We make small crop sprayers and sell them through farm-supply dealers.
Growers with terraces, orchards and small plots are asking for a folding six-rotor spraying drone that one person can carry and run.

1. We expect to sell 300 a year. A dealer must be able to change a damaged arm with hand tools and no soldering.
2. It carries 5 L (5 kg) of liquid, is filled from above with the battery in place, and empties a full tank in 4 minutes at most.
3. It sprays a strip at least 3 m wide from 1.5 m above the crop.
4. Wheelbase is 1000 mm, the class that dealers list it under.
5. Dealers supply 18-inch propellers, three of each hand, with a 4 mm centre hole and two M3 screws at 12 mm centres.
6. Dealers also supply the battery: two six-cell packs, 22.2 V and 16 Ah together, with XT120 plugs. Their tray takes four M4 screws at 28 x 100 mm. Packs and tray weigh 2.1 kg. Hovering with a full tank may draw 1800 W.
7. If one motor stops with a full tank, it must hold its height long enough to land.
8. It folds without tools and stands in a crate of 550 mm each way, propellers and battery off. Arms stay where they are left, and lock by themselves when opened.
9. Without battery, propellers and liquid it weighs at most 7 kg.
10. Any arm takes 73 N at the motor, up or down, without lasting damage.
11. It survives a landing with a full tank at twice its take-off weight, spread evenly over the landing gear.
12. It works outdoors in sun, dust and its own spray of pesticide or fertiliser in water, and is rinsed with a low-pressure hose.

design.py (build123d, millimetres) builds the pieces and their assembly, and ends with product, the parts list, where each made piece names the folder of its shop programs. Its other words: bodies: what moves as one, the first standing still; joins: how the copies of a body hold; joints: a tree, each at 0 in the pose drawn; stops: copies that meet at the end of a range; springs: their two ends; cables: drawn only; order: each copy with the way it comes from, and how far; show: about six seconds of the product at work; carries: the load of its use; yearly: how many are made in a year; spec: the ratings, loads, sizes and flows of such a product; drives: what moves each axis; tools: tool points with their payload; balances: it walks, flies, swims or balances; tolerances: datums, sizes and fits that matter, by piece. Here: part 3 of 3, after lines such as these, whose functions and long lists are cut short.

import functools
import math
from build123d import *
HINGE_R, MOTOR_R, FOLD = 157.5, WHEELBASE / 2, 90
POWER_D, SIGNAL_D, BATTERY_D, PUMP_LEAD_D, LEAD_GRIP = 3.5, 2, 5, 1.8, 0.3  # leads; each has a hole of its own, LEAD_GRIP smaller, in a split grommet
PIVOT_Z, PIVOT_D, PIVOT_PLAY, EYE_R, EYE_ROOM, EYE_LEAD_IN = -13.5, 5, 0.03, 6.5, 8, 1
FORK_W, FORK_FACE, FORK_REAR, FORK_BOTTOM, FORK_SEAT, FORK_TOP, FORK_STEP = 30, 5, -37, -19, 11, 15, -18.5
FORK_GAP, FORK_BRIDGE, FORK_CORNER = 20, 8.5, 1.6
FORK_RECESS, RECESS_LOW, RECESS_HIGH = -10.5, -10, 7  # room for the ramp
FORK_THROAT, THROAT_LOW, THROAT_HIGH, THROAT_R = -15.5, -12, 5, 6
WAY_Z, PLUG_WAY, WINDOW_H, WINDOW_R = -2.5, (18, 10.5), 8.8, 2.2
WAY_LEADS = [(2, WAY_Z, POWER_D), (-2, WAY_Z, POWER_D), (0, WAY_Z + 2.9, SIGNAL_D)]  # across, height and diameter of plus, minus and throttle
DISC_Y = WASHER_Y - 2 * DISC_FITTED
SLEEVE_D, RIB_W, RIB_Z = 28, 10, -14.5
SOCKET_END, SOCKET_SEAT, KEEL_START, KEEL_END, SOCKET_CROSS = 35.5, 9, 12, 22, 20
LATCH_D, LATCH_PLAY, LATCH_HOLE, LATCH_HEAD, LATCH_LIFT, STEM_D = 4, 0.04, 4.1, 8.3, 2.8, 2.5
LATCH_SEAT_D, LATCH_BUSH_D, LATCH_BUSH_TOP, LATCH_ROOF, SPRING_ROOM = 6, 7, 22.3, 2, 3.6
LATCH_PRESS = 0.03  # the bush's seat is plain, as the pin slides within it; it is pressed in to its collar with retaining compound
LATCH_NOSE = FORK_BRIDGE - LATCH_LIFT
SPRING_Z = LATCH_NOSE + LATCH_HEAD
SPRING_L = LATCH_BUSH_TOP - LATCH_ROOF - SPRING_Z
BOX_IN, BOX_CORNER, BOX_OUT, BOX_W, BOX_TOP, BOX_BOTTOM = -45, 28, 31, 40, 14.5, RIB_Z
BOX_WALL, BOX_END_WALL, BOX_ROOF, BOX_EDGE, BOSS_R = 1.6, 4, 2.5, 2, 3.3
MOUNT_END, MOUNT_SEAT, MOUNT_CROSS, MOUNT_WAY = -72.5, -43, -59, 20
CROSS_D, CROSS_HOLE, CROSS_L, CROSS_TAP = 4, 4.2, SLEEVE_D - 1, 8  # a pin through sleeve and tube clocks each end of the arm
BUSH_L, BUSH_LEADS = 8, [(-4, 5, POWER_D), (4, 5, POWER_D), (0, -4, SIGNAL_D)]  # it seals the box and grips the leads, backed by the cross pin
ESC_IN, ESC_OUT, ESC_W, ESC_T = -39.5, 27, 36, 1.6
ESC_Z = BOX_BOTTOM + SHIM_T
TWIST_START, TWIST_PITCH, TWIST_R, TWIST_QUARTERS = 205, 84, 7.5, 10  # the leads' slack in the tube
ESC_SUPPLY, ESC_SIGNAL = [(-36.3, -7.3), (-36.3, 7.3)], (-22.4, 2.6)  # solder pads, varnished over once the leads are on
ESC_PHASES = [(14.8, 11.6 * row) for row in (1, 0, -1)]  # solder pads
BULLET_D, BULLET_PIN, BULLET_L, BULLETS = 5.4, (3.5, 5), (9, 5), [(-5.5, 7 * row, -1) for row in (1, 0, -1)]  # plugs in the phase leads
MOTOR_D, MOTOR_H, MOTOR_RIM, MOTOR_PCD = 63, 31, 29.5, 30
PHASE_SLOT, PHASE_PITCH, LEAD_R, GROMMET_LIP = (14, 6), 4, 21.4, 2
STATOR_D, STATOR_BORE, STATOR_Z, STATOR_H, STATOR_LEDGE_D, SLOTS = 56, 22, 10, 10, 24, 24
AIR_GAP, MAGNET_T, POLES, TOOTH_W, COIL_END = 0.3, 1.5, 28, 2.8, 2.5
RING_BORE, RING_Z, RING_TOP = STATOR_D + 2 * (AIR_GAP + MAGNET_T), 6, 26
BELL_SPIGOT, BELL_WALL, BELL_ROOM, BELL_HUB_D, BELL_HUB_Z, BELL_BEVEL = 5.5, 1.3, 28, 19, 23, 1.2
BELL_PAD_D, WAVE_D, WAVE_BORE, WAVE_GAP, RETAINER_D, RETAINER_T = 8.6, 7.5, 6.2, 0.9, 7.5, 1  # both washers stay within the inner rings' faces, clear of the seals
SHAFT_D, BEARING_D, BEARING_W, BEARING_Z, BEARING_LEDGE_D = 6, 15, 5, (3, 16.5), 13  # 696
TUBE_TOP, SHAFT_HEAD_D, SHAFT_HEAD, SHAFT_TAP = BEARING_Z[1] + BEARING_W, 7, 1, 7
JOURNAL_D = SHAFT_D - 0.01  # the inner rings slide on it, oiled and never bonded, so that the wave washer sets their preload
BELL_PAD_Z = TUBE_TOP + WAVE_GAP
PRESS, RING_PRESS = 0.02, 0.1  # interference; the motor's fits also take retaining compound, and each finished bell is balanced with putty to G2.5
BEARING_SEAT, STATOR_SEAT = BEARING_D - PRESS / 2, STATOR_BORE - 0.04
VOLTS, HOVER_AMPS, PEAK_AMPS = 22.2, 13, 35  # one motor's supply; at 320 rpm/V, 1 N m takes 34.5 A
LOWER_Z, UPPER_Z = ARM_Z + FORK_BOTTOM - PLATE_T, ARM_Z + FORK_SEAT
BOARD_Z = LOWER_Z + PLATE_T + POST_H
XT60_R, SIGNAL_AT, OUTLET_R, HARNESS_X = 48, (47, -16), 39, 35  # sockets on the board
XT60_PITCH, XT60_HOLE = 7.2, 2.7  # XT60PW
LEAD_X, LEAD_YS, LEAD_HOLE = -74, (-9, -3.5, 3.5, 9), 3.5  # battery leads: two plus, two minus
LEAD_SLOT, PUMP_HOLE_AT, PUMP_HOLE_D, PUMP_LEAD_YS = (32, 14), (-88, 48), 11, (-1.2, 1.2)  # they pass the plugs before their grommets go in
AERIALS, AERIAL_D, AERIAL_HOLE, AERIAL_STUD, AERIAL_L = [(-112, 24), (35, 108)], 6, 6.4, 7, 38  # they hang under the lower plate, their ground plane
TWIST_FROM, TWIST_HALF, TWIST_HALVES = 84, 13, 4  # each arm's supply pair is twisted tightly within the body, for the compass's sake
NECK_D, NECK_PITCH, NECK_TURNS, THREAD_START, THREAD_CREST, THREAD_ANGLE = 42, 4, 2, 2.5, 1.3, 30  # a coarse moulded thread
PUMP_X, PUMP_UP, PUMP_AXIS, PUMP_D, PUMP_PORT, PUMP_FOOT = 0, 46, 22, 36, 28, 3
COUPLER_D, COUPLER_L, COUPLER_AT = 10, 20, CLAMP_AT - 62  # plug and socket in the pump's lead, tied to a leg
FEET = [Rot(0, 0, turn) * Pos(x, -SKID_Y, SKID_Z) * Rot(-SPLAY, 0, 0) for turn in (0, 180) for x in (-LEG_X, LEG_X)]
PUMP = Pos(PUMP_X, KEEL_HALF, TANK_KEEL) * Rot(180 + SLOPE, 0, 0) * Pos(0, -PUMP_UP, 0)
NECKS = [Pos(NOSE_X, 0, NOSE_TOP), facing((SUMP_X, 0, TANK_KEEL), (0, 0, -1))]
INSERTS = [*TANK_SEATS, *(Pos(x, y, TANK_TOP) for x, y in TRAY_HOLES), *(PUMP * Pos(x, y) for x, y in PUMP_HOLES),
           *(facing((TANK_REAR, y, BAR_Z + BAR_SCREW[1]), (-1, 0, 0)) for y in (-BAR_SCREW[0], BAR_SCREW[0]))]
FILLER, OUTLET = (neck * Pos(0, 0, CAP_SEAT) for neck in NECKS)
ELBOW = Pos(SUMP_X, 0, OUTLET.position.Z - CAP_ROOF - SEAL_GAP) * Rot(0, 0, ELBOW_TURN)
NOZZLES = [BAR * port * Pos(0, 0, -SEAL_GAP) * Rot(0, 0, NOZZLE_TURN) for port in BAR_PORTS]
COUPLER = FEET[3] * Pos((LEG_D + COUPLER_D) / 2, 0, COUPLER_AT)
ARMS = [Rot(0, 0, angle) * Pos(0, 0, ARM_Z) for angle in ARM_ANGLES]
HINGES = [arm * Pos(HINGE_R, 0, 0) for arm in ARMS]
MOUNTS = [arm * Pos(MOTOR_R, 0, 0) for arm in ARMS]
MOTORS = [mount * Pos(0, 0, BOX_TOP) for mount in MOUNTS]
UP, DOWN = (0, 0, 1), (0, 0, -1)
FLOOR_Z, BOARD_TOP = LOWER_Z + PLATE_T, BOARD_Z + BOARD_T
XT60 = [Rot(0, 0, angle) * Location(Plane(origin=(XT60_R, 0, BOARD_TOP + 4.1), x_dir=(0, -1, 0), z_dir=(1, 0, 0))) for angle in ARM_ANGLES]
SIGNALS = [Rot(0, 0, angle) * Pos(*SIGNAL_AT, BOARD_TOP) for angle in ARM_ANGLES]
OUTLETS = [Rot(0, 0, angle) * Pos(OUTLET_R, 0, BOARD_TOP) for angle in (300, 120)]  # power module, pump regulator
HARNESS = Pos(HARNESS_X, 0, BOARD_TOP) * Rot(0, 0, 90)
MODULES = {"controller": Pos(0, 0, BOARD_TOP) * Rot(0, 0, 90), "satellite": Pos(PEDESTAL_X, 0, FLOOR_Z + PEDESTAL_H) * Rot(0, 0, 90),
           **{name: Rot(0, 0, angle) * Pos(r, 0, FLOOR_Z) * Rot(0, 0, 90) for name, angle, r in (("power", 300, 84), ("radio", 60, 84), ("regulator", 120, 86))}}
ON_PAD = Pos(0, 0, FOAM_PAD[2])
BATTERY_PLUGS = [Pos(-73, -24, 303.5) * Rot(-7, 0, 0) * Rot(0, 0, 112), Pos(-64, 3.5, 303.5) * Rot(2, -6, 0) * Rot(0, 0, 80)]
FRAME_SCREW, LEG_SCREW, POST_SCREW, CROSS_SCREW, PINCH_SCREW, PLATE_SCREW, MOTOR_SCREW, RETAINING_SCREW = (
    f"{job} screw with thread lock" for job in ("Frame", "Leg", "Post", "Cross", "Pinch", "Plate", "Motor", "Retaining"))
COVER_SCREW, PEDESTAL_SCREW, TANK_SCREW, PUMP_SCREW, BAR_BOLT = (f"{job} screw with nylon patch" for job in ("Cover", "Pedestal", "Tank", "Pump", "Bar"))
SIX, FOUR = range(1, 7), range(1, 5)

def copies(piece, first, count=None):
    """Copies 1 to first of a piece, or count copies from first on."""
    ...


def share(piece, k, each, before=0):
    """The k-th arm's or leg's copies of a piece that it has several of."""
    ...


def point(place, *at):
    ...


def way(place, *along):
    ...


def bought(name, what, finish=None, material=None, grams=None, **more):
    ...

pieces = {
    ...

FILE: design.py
    **bought("Battery grommet", "split rubber sealing grommet 32 x 14, four holes", "black rubber", "rubber EPDM", 2.3),
    **bought("Pump grommet", "split rubber sealing grommet 11, two holes", "black rubber", "rubber EPDM", 0.7),
    **bought("Pump socket", "sealed in-line socket, 2 pins, 5 A", "black plastic", "PA6", 2), **bought("Pump plug", "sealed in-line plug, 2 pins, 5 A", "black plastic", "PA6", 2),
    **bought("Cable tie", "cable tie 3.6 x 100, black", "black plastic", "PA6", 0.4, flexible=True),
}

# The operator adds 18 inch propellers, three of each hand, and the battery: 13 kg at take-off with a full tank.
# Each rotor hovers at 4200 rpm on 0.55 N m, and lifts 39 N at 5700 rpm on 1 N m. Its direction is set in its speed controller.
bodies, joints, stops, springs, drives = {"frame": ["Lower plate-1"]}, [], [], [], []
joins = [["Pump plug-1", "Pump socket-1", "press"], ["Cable tie-1", "Pump socket-1", "tie"], ["Cable tie-1", "Leg-4", "tie"],
         ["Elbow fitting-1", "Suction hose-1", "press"], ["Pump body-1", "Suction hose-1", "press"], ["Pump body-1", "Pressure hose-1", "press"],
         ["Straight fitting-1", "Pressure hose-1", "press"], ["Battery grommet-1", "Lower plate-1", "snap"], ["Pump grommet-1", "Lower plate-1", "snap"], ["Strainer-1", "Tank-1", "rests"],
         *([insert, "Tank-1", "press"] for insert in copies("Tank insert", len(INSERTS))),
         *([*pair, "press"] for pair in zip(copies("Phase plug", 18), copies("Phase socket", 18)))]
for kind, count in (("Motor", 6), ("Signal", 6), ("Outlet", 2), ("Harness", 1)):
    for n in range(1, count + 1):
        joins += [[f"{kind} socket-{n}", "Distribution board-1", "solder"], [f"{kind} plug-{n}", f"{kind} socket-{n}", "press"]]
UNITS = ["Flight controller-1", "Satellite receiver-1", "Power module-1", "Radio receiver-1", "Pump regulator-1"]
for n, (unit, seat) in enumerate(zip(UNITS, ["Distribution board-1", "Pedestal-1", *3 * ["Lower plate-1"]]), 1):
    joins += [[f"Foam pad-{n}", unit, "glue"], [f"Foam pad-{n}", seat, "glue"]]
for k in FOUR:
    skid = f"Skid tube-{(k + 1) // 2}"
    joins += [*([f"{part}-{k}", f"Leg-{k}", "clamp"] for part in ("Leg socket", "Skid tee", "Tank clamp")), [f"Skid tee-{k}", skid, "clamp"],
              [f"Foam sleeve-{k}", skid, "press"], [f"Skid plug-{k}", skid, "press"]]
for k, hinge, motor in zip(SIX, HINGES, MOTORS):
    one = lambda *names: [f"{name}-{k}" for name in names]
    bodies[f"latch {k}"] = one("Latch pin", "Latch knob")
    bodies[f"arm {k}"] = [*one("Hinge socket", "Arm tube", "Motor mount", "Finned plate", "Thermal pad", "Speed controller", "Motor base", "Stator core", "Stator winding"),
                          *share("Friction washer", k, 2), *share("Pivot spring", k, 2), *share("Cross pin", k, 2), *share(CROSS_SCREW, k, 2),
                          *share("Controller shim", k, 3), *share("Phase socket", k, 3), *share("Phase plug", k, 3), *share(PINCH_SCREW, k, 2), *share(PLATE_SCREW, k, 4),
                          *share("Controller screw", k, 3), *share("Controller lock nut", k, 3), *share(MOTOR_SCREW, k, 4), *share("Bearing outer ring with seals", k, 2),
                          *one("Motor grommet", "Harness bush")]
    bodies[f"rotor {k}"] = [*one("Motor shaft", "Motor bell", "Rotor ring", "Rotor magnets", "Propeller seat", "Wave washer", "Retaining washer", RETAINING_SCREW), *share("Bearing inner ring", k, 2)]
    joins += [[*one("Latch bush", "Hinge fork"), "press"], [*one("Hinge socket", "Arm tube"), "clamp"], [*one("Motor mount", "Arm tube"), "clamp"],
              [*one("Stator core", "Motor base"), "glue"], [*one("Rotor magnets", "Rotor ring"), "glue"], [*one("Rotor ring", "Motor bell"), "press"],
              [*one("Motor grommet", "Motor mount"), "press"], [*one("Fork grommet", "Hinge fork"), "press"], [*one("Harness bush", "Arm tube"), "press"],
              [*one("Motor shaft", "Motor bell"), "press"], [*one("Propeller seat", "Motor shaft"), "glue"],
              # The inner rings slide on the shaft, shut in between the wave washer and the retaining washer, so that the bell draws off.
              *([ring, f"Motor base-{k}", "press"] for ring in share("Bearing outer ring with seals", k, 2))]
    # Only folding needs the knob lifted: the ramp latches a raised arm.
    joints += [{"name": f"latch {k}", "type": "slide", "on": "frame", "moves": f"latch {k}", "at": point(hinge, 0, 0, FORK_TOP), "axis": UP, "range": [0, LATCH_LIFT]},
               {"name": f"fold {k}", "type": "hinge", "on": "frame", "moves": f"arm {k}", "at": point(hinge, 0, 0, PIVOT_Z), "axis": way(hinge, 0, 1, 0),
                "range": [0, FOLD], "after": {f"latch {k}": LATCH_LIFT}, "holds_by": one("Latch pin", "Hinge socket")},
               {"name": f"rotor {k}", "type": "hinge", "on": f"arm {k}", "moves": f"rotor {k}", "at": point(motor, 0, 0, STATOR_Z), "axis": UP if k % 2 else DOWN}]
    stops += [{"joint": f"latch {k}", "at": 0, "between": one("Latch knob", "Latch bush")}, {"joint": f"latch {k}", "at": LATCH_LIFT, "between": one("Latch pin", "Latch bush")},
              *({"joint": f"fold {k}", "at": at, "between": one("Hinge socket", "Hinge fork")} for at in (0, FOLD))]
    springs += [{"copy": f"Latch spring-{k}", "from": [f"latch {k}", point(hinge, 0, 0, SPRING_Z)], "to": ["frame", point(hinge, 0, 0, SPRING_Z + SPRING_L)]}]
    drives += [{"joint": f"rotor {k}", "by": one("Stator core", "Rotor magnets"), "rated": 0.6, "peak": 1.0, "speed": 5700 * 6, "brake": False}]
bodies["filler cap"] = ["Filler cap-1", "Cap gasket-1"]
joints += [{"name": "filler cap", "type": "screw", "on": "frame", "moves": "filler cap", "at": point(FILLER, 0, 0, 0), "axis": UP, "pitch": NECK_PITCH,
            "range": [0, 360 * (NECK_TURNS + 0.5)], "comes_out": True, "holds_by": ["Cap gasket-1", "Tank-1"]}]
bodies["pump"] = ["Pump rotor-1"]
joints += [{"name": "pump", "type": "hinge", "on": "frame", "moves": "pump", "at": point(PUMP, -40, 0, PUMP_AXIS), "axis": [1, 0, 0]}]
drives += [{"joint": "pump", "by": ["Pump body-1", "Pump rotor-1"], "rated": 0.05, "peak": 0.12, "speed": 3000 * 6, "brake": False}]


def put(names, start=UP, travel=40):
    return {"put": [names] if isinstance(names, str) else names, "from": list(start), "travel": travel}


def arm_steps(k, arm):
    """The controller's leads are fed through tube, socket and fork with their plugs on; the split bush and grommets are closed round them."""
    one, along = lambda name: f"{name}-{k}", lambda *v: way(arm, *v)
    lower_bearing, upper_bearing = map(list, zip(share("Bearing outer ring with seals", k, 2), share("Bearing inner ring", k, 2)))
    return [
        {"group": f"bell {k}", "steps": [{"put": [one("Motor bell")]}, put(one("Motor shaft")), put(one("Propeller seat")), put(one("Rotor ring"), DOWN),
                                         put(one("Rotor magnets"), DOWN), put(one("Wave washer"), DOWN)]},
        # The base is screwed to a nest. A tube anvil reaches through its empty lower seat, backs the upper inner ring and guides the shaft.
        # The lower bearing goes in last, under a sleeve that bears on both of its rings and is recessed over the seal, with the shaft backed at its head: no force passes through the balls.
        {"group": f"motor {k}", "steps": [{"put": [one("Motor base")]}, put(upper_bearing), put([one("Stator core"), one("Stator winding")]), put(f"@bell {k}"),
                                          put(lower_bearing, DOWN), put(one("Retaining washer"), DOWN), put(one(RETAINING_SCREW), DOWN)]},
        {"group": f"controller {k}", "steps": [{"put": [one("Finned plate")]}, put(one("Thermal pad")), put(share("Controller shim", k, 3)), put(one("Speed controller")),
                                               put(share("Controller screw", k, 3), DOWN), put(share("Controller lock nut", k, 3))]},
        {"group": f"tube {k}", "steps": [{"put": [one("Arm tube")]}, put(one("Harness bush"), along(1, 0, 0))]},
        {"group": f"arm {k}", "steps": [{"put": [one("Motor mount")]}, put(f"@motor {k}"), put([*share(MOTOR_SCREW, k, 4), one("Motor grommet")], DOWN),
                                        put(share("Phase plug", k, 3), DOWN), put(share("Phase socket", k, 3), along(1, 0, 0), 8), put(f"@controller {k}", DOWN),
                                        put(share(PLATE_SCREW, k, 4), DOWN), put(f"@tube {k}", along(-1, 0, 0)), put(one("Hinge socket"), along(-1, 0, 0)),
                                        put(share("Cross pin", k, 2), along(0, -1, 0)), put([*share(CROSS_SCREW, k, 2), *share(PINCH_SCREW, k, 2)], along(0, 1, 0), 20),
                                        *(put(copy, along(0, side, 0), 20) for name in ("Pivot spring", "Friction washer") for copy, side in zip(share(name, k, 2), (-1, 1)))]},
        {"group": f"latch {k}", "steps": [{"put": [one("Latch pin")]}, put(one("Latch spring")), put(one("Latch bush")), put(one("Latch knob"))]},
        put(one("Fork grommet"), along(1, 0, 0), 20), put(f"@arm {k}", along(1, 0, 0)), put(one("Pivot pin"), along(0, -1, 0)), put(one("Pivot lock nut"), along(0, 1, 0), 10), put(f"@latch {k}"),
        put(one("Motor plug"), along(1, 0, 0), 12), put(one("Signal plug"))]


def gear_steps(side):
    """The sockets are screwed to the plate first and set the legs, which set the tees; only then are they pinched. The tank clamps stay free until the tank hangs."""
    legs, foot = (2 * side - 1, 2 * side), FEET[2 * side - 1]
    both, up, down = lambda name: [f"{name}-{k}" for k in legs], way(foot, 0, 0, 1), way(foot, 0, 0, -1)
    skid = [{"put": [f"Skid tube-{side}"]}, *(put(f"Skid tee-{k}", way(foot, end, 0, 0), 180) for k, end in zip(legs, (-1, 1)))]
    steps = [put(both("Leg socket"), DOWN), put(share(LEG_SCREW, side, 8)), put(both("Leg"), down), put(both("Tank clamp"), down, 330),
             {"group": f"skid {side}", "steps": skid}, put(f"@skid {side}", down),
             put([s for k in legs for s in share(PINCH_SCREW, k, 3, 12)[:2]], way(foot, 1, 0, 0), 20),
             put([s for k in legs for s in share(PINCH_SCREW, k, 2, 24)], way(foot, 0, -1, 0), 20)]
    for k, end in zip(legs, (-1, 1)):
        steps += [put(f"Foam sleeve-{k}", (end, 0, 0), 160), put(f"Skid plug-{k}", (end, 0, 0))]
    return steps


from_pump, from_rear = way(PUMP, 0, 0, 1), (-1, 0, 0)

order = [
    {"put": ["Lower plate-1"]}, put([*copies("Hinge fork", 6), *copies("Spacer", 6), *copies("Board post", 6), "Pedestal-1"]),
    put(copies(FRAME_SCREW, 30) + copies(POST_SCREW, 12)[::2] + copies(PEDESTAL_SCREW, 2) + copies("Aerial", 2), DOWN),
    put([*copies("Aerial nut", 2), "Battery grommet-1", "Pump grommet-1"]), *gear_steps(1), *gear_steps(2),
    {"group": "board", "steps": [{"put": ["Distribution board-1"]}, put(copies("Motor socket", 6) + copies("Signal socket", 6) + copies("Outlet socket", 2) + ["Harness socket-1"])]},
    put("@board"), put(copies(POST_SCREW, 12)[1::2]), put(copies("Foam pad", len(UNITS))), put(UNITS), put(copies("Outlet plug", 2) + ["Harness plug-1"]),
    *(step for k, arm in zip(SIX, ARMS) for step in arm_steps(k, arm)),
    put("Upper plate-1"), put(copies(FRAME_SCREW, 31, 30)), put("Cover-1", UP, 60), put(copies(COVER_SCREW, 6)),
    {"group": "spray bar", "steps": [{"put": ["Spray bar-1"]}, put("Port seal-2", (0, 1, 0)), put("Straight fitting-1", (0, 1, 0)),
                                     *(put(name, way(nozzle, 0, 0, -1)) for n, nozzle in enumerate(NOZZLES, 1) for name in (f"Port seal-{n + 2}", f"Nozzle-{n}"))]},
    {"group": "filler", "steps": [{"put": ["Filler cap-1"]}, put("Cap gasket-1", DOWN)]},
    {"group": "outlet", "steps": [{"put": ["Outlet cap-1"]}, put("Port seal-1", DOWN), put("Elbow fitting-1", DOWN), put("Elbow nut-1"), put("Cap gasket-2")]},
    {"group": "tank", "steps": [
        {"put": ["Tank-1"]}, *(put(f"Tank insert-{n}", way(place, 0, 0, 1), 20) for n, place in enumerate(INSERTS, 1)),
        put("Strainer-1"), *({**put(cap, way(neck, 0, 0, 1), 16), "lead": NECK_PITCH, "at": point(neck, 0, 0, 0)} for cap, neck in zip(("@filler", "@outlet"), NECKS)),
        put(["Pump body-1", "Pump rotor-1"], from_pump), put(copies("Foot washer", 4), from_pump), put(copies(PUMP_SCREW, 4), from_pump),
        put("@spray bar", from_rear), put(copies("Foot washer", 5, 2), from_rear), put(copies(BAR_BOLT, 2), from_rear),
        {"put": ["Suction hose-1", "Pressure hose-1"], "in_place": "threaded"}]},  # bent by hand and pushed into their sockets
    {"put": ["@tank"], "path": [[0, 0, -30], [400, 0, 0]]},
    *(put(f"{TANK_SCREW}-{k}", way(foot, 0, 0, 1), 25) for k, foot in zip(FOUR, FEET)),
    *(put(share(PINCH_SCREW, k, 3, 12)[2], way(foot, 1, 0, 0), 20) for k, foot in zip(FOUR, FEET)),
    put("Pump socket-1", from_rear), {"put": ["Cable tie-1"], "in_place": "tied"}, put("Pump plug-1", way(COUPLER, 0, 0, -1), 12),
    put(copies("Battery plug", 2), from_rear, 100)]


def lead(d, colour, *stations):
    """A cable through stations of (body, place, point, direction)."""
    return {"d": d, "finish": f"{colour} rubber", "through": [[body, point(place, *at), way(place, *along)] for body, place, at, along in stations]}


def fixed_lead(d, colour, *stations):
    return lead(d, colour, *(("frame", *station) for station in stations))


def helix(body, place, start, pitch, r, phase, quarters):
    """Stations of a lead that winds about the X of place, a quarter turn apart."""
    return [(body, place * Pos(start + n * pitch / 4, 0, 0) * Rot(phase + 90 * n, 0, 0), (0, r, 0), (pitch, 0, math.tau * r)) for n in range(quarters + 1)]


def arm_leads(k):
    """Supply and throttle leads through hinge and tube, and the motor's three phases.

    Red runs from the square end of the XT60 plug to the controller's plus pad, black from its chamfered end to the minus pad.
    The fork's grommet and the harness bush grip them. Between these they lie free: folding draws 17 mm out of the tube, where a loose twist holds 30 in store."""
    arm, hinge, mount, moving = ARMS[k - 1], HINGES[k - 1], MOUNTS[k - 1], f"arm {k}"
    pad_z, bush, leads = ESC_Z + ESC_T, MOUNT_CROSS + CROSS_D / 2, []
    pair = [[("frame", XT60[k - 1], (side * XT60_PITCH / 2, 0, 29.6), UP),
             *helix("frame", arm * Pos(0, 0, WAY_Z), TWIST_FROM, 2 * TWIST_HALF, POWER_D / 2, phase, 2 * TWIST_HALVES)] for side, phase in ((-1, 0), (1, 180))]
    throttle = [("frame", SIGNALS[k - 1], (0, 0, 9.5), UP), ("frame", arm, (SIGNAL_AT[0] + 10, -8, 8), (1, 1, 0)),
                ("frame", arm, (TWIST_FROM, 0, 4), OUT), ("frame", arm, (TWIST_FROM + (TWIST_HALVES - 0.5) * TWIST_HALF, 0, 2.5), OUT)]
    strands = zip(("red", "black", "white"), (*pair, throttle), WAY_LEADS, (-4.5, -4.5, 3.5), (330, 210, 90), BUSH_LEADS, (*ESC_SUPPLY, ESC_SIGNAL))
    for colour, in_body, (y, z, d), past_pin, phase, (bush_y, bush_z, _), pad in strands:
        leads += [lead(d, colour, *in_body, *(("frame", hinge, (x, y, z), OUT) for x in (FORK_THROAT, FORK_RECESS, 0)),
                       (moving, hinge, (SOCKET_SEAT, y, z), OUT), (moving, hinge, (SOCKET_CROSS, y, past_pin), OUT),
                       *helix(moving, arm, TWIST_START, TWIST_PITCH, TWIST_R, phase, TWIST_QUARTERS),
                       *((moving, mount, (x, bush_y, bush_z), OUT) for x in (bush, bush + BUSH_L)),
                       *([(moving, mount, (pad[0] - 8, pad[1], bush_z), OUT)] if d == SIGNAL_D else []), (moving, mount, (*pad, pad_z), DOWN))]
    for pad, (x, y, z), row in zip(ESC_PHASES, BULLETS, (1, 0, -1)):
        leads += [lead(POWER_D, "black", (moving, mount, (*pad, pad_z), UP), (moving, mount, (x + BULLET_L[0], y, z), IN)),
                  lead(POWER_D, "black", (moving, mount, (x - BULLET_L[1], y, z), IN),
                       *((moving, mount, (-LEAD_R, PHASE_PITCH * row, BOX_TOP + height), UP) for height in (-BOX_ROOF - 1, STATOR_Z - COIL_END)))]
    return leads


# Supply: 22.2 V from two six-cell packs in parallel, through two XT120 plugs and 10 AWG leads to the distribution board: 80 A in hover, 210 A at most.
#   Each motor: its speed controller in the mount (22.2 V), fed from an XT60 socket by 14 AWG leads; three phase leads with bullet plugs; no sensor and no brake.
#   The controller reads its current on a shunt, holds it to 35 A, and shuts its bridge on a stall.
#   Throttles: flight controller, seven-core harness, distribution board, one XH lead to each speed controller.
#   5 V, 3 A: power module, to the flight controller, which feeds and reads the radio and the satellite receiver. Two coaxial leads join the radio to its aerials.
#   12 V, 6 A: pump regulator, through a sealed plug on the leg to the pump (2 A); the flight controller sets it by a pulse lead.
#   There is no switch and no main fuse: the pilot disarms by radio, and pulls the plugs. The two small outlets are fused on the board.
OUT, IN, WORLD, CONTROLLER = (1, 0, 0), (-1, 0, 0), Location(), MODULES["controller"] * ON_PAD
POWER, RADIO, SATELLITE, REGULATOR = (MODULES[name] * ON_PAD for name in ("power", "radio", "satellite", "regulator"))
cables = [cable for k in SIX for cable in arm_leads(k)]
for n, y in enumerate(LEAD_YS):
    plug, side = BATTERY_PLUGS[n % 2], 2 * (n // 2) - 1
    cables += [fixed_lead(BATTERY_D, "black" if side > 0 else "red", (WORLD, (LEAD_X, y, BOARD_Z), DOWN), (WORLD, (LEAD_X, y, LOWER_Z - 5), DOWN), (plug, (4 * side, 0, 30), DOWN))]
for side, colour, y in zip((-1, 1), ("red", "black"), PUMP_LEAD_YS):
    cables += [fixed_lead(1.8, colour, (OUTLETS[0], (1.25 * side, 0, 9.5), UP), (OUTLETS[0], (16, 1.5 * side, 17), OUT), (POWER, (1.5 * side, 8, 12), DOWN)),
               fixed_lead(1.8, colour, (OUTLETS[1], (1.25 * side, 0, 9.5), UP), (OUTLETS[1], (8, side, 16), OUT), (REGULATOR, (1.5 * side, 17, 21), (0, -1, 0))),
               fixed_lead(PUMP_LEAD_D, "black", (REGULATOR, (23.5, side, 7), OUT), *((WORLD, (PUMP_HOLE_AT[0], PUMP_HOLE_AT[1] + y, z), DOWN) for z in (FLOOR_Z + 2, LOWER_Z - 4)),
                          (COUPLER, (0, side, 100), DOWN), (COUPLER, (0, side, COUPLER_L), DOWN)),
               fixed_lead(PUMP_LEAD_D, "black", (COUPLER, (0, side, -COUPLER_L), DOWN), (PUMP, (-72, 6 * side, PUMP_AXIS + 8), OUT))]
STUDS = [(WORLD, (*p, LOWER_Z + AERIAL_STUD), DOWN) for p in AERIALS]
cables += [fixed_lead(2.5, "grey", (CONTROLLER, (25, -10, 7), OUT), (WORLD, (22, 36, BOARD_TOP + 14), OUT), (WORLD, (HARNESS_X, 12, BOARD_TOP + 18), (0, -1, 0)), (HARNESS, (0, 0, 9.5), DOWN)),
           fixed_lead(2, "white", (CONTROLLER, (25, 10, 7), OUT), (REGULATOR, (-12, 17, 20), (0, -1, 0))),
           fixed_lead(2.5, "red", (CONTROLLER, (-25, -4, 7), IN), (POWER, (-10, 20, 23), (0, -1, 0)), (POWER, (-10, 8, 12), DOWN)),
           *(fixed_lead(1.2, colour, (CONTROLLER, (25, -4, 7 + core), OUT), (RADIO, (6 + core, 20, 24), (0, -1, 0)), (RADIO, (6 + core, 8, 12), DOWN))
             for core, colour in ((-1.3, "black"), (0, "red"), (1.3, "white"))),
           fixed_lead(2.5, "black", (CONTROLLER, (-25, -11, 7), IN), (WORLD, (24, -36, BOARD_TOP + 16), OUT), (SATELLITE, (0, 22, 7), (0, -1, 0))),
           fixed_lead(1.2, "black", (RADIO, (10, 13, 3), (0, 1, 0)), (WORLD, (0, 32, FLOOR_Z + 4), IN), (WORLD, (-70, 28, FLOOR_Z + 6), IN),
                      (WORLD, (AERIALS[0][0] + 8, AERIALS[0][1], FLOOR_Z + 12), IN), STUDS[0]),
           fixed_lead(1.2, "black", (RADIO, (10, -10, 12), UP), (RADIO, (16, -19, 18), (1, -1, 0)), STUDS[1])]


def every(joint, value):
    return {f"{joint} {k}": value for k in SIX}


def held(datums, *features, faces=()):
    """Features are a point on the axis, the diameter, its band and, where it matters, the position; faces are a point and how far it may stray."""
    return {"general": "ISO 2768-mK", "datums": datums,
            "features": [*(dict(zip(("at", "d", "size", "position"), feature)) for feature in features), *({"at": at, "place": place} for at, place in faces)]}


BRIDGE_Z, CHEEK_Y, LEDGE_R = (FORK_BRIDGE + SLEEVE_D / 2) / 2, (FORK_W + FORK_GAP) / 4, (BEARING_D + BEARING_LEDGE_D) / 4
HEAD_SEAT = [(SHAFT_D + SHAFT_HEAD_D) / 4, 0, MOTOR_H - SHAFT_HEAD]
tolerances = {
    "Hinge fork": held([[FORK_FACE, 0, BRIDGE_Z], [PIVOT_D / 2, CHEEK_Y, PIVOT_Z]],
                       ([0, CHEEK_Y, PIVOT_Z], PIVOT_D, "H7"), ([0, 0, BRIDGE_Z], LATCH_SEAT_D, "H7", 0.05),
                       faces=[([0, side * FORK_GAP / 2, 0], 0.05) for side in (-1, 1)]),
    "Hinge socket": held([[FORK_FACE, 0, BRIDGE_Z], [PIVOT_D / 2, 0, PIVOT_Z]],
                         ([0, 0, PIVOT_Z], PIVOT_D, "H7"), ([0, 0, LATCH_NOSE], LATCH_HOLE, "H7", 0.05),
                         faces=[([-PIVOT_D, side * DISC_Y, PIVOT_Z], 0.05) for side in (-1, 1)]),
    "Latch bush": held([[(STEM_D + LATCH_BUSH_D) / 4, 0, LATCH_BUSH_TOP - FORK_TOP], [LATCH_SEAT_D / 2, 0, BRIDGE_Z - FORK_TOP]],
                       ([0, 0, BRIDGE_Z - FORK_TOP], LATCH_SEAT_D + LATCH_PRESS, "h6")),
    "Motor base": held([[LEDGE_R, 0, BEARING_Z[1]], [BEARING_SEAT / 2, 0, BEARING_Z[1] + 2]],
                       ([0, 0, BEARING_Z[1] + 2], BEARING_SEAT, "JS6"), ([0, 0, BEARING_Z[0] + 2], BEARING_SEAT, "JS6", 0.02), ([0, 0, STATOR_Z + 4], STATOR_SEAT, "js7", 0.03),
                       faces=[([LEDGE_R, 0, BEARING_Z[0] + BEARING_W], 0.05)]),
    "Motor shaft": held([HEAD_SEAT, [JOURNAL_D / 2, 0, STATOR_Z]],
                        ([0, 0, BEARING_Z[1]], JOURNAL_D, "h6"), ([0, 0, BELL_ROOM], SHAFT_D + PRESS, "js6"), faces=[([2.2, 0, BEARING_Z[0]], 0.05)]),
    "Motor bell": held([[(SHAFT_D + BELL_PAD_D) / 4, 0, BELL_PAD_Z], [0, SHAFT_D / 2, BELL_ROOM]],
                       ([0, 0, BELL_ROOM], SHAFT_D, "H6"), ([0, 0, RING_TOP - 2], RING_BORE + RING_PRESS, "js7", 0.03), faces=[(HEAD_SEAT, 0.05)]),
    "Rotor ring": held([[(MOTOR_D + RING_BORE) / 4, 0, RING_TOP - RING_Z], [RING_BORE / 2, 0, STATOR_H]], ([0, 0, STATOR_H], RING_BORE, "JS7"))}

product = {
    "name": "Agricultural spraying hexacopter drone, 5 L", "yearly": 300, "pieces": pieces, "bodies": bodies, "joins": joins, "joints": joints, "stops": stops,
    "springs": springs, "drives": drives, "cables": cables, "order": order, "tolerances": tolerances, "balances": True,
    "tools": [{"on": "Tank-1", "at": [0, 0, 245], "payload_kg": 5}],
    "carries": [{"on": ["Tank-1"], "newtons": 70}],  # the liquid and the battery
    "show": [{"move": {**every("rotor", 1440), "pump": 1440}, "seconds": 2, "steady": True},
             {"move": every("latch", LATCH_LIFT), "seconds": 0.4}, {"move": every("fold", FOLD), "seconds": 1.5}, {"move": every("fold", 0), "seconds": 1.5},
             {"move": every("latch", 0), "seconds": 0.4}, {"move": {**every("rotor", 2880), "pump": 2880}, "seconds": 1.5, "steady": True}],
    "spec": {"grams": 5800, "volts": VOLTS, "watts": 1800, "use": "outdoor", "rpm": 4200,
             "loads": [{"on": "Motor mount-1", "newtons": 73, "way": push, "at": point(MOTORS[0], 0, 0, 0)} for push in (UP, DOWN)],  # 25 N m at the hinge
             "flows": [{"of": "water", "bar": 3, "in": point(ELBOW, 0, 0, 2), "out": point(nozzle, 0, 0, -29), "bore": 3} for nozzle in NOZZLES]},
}
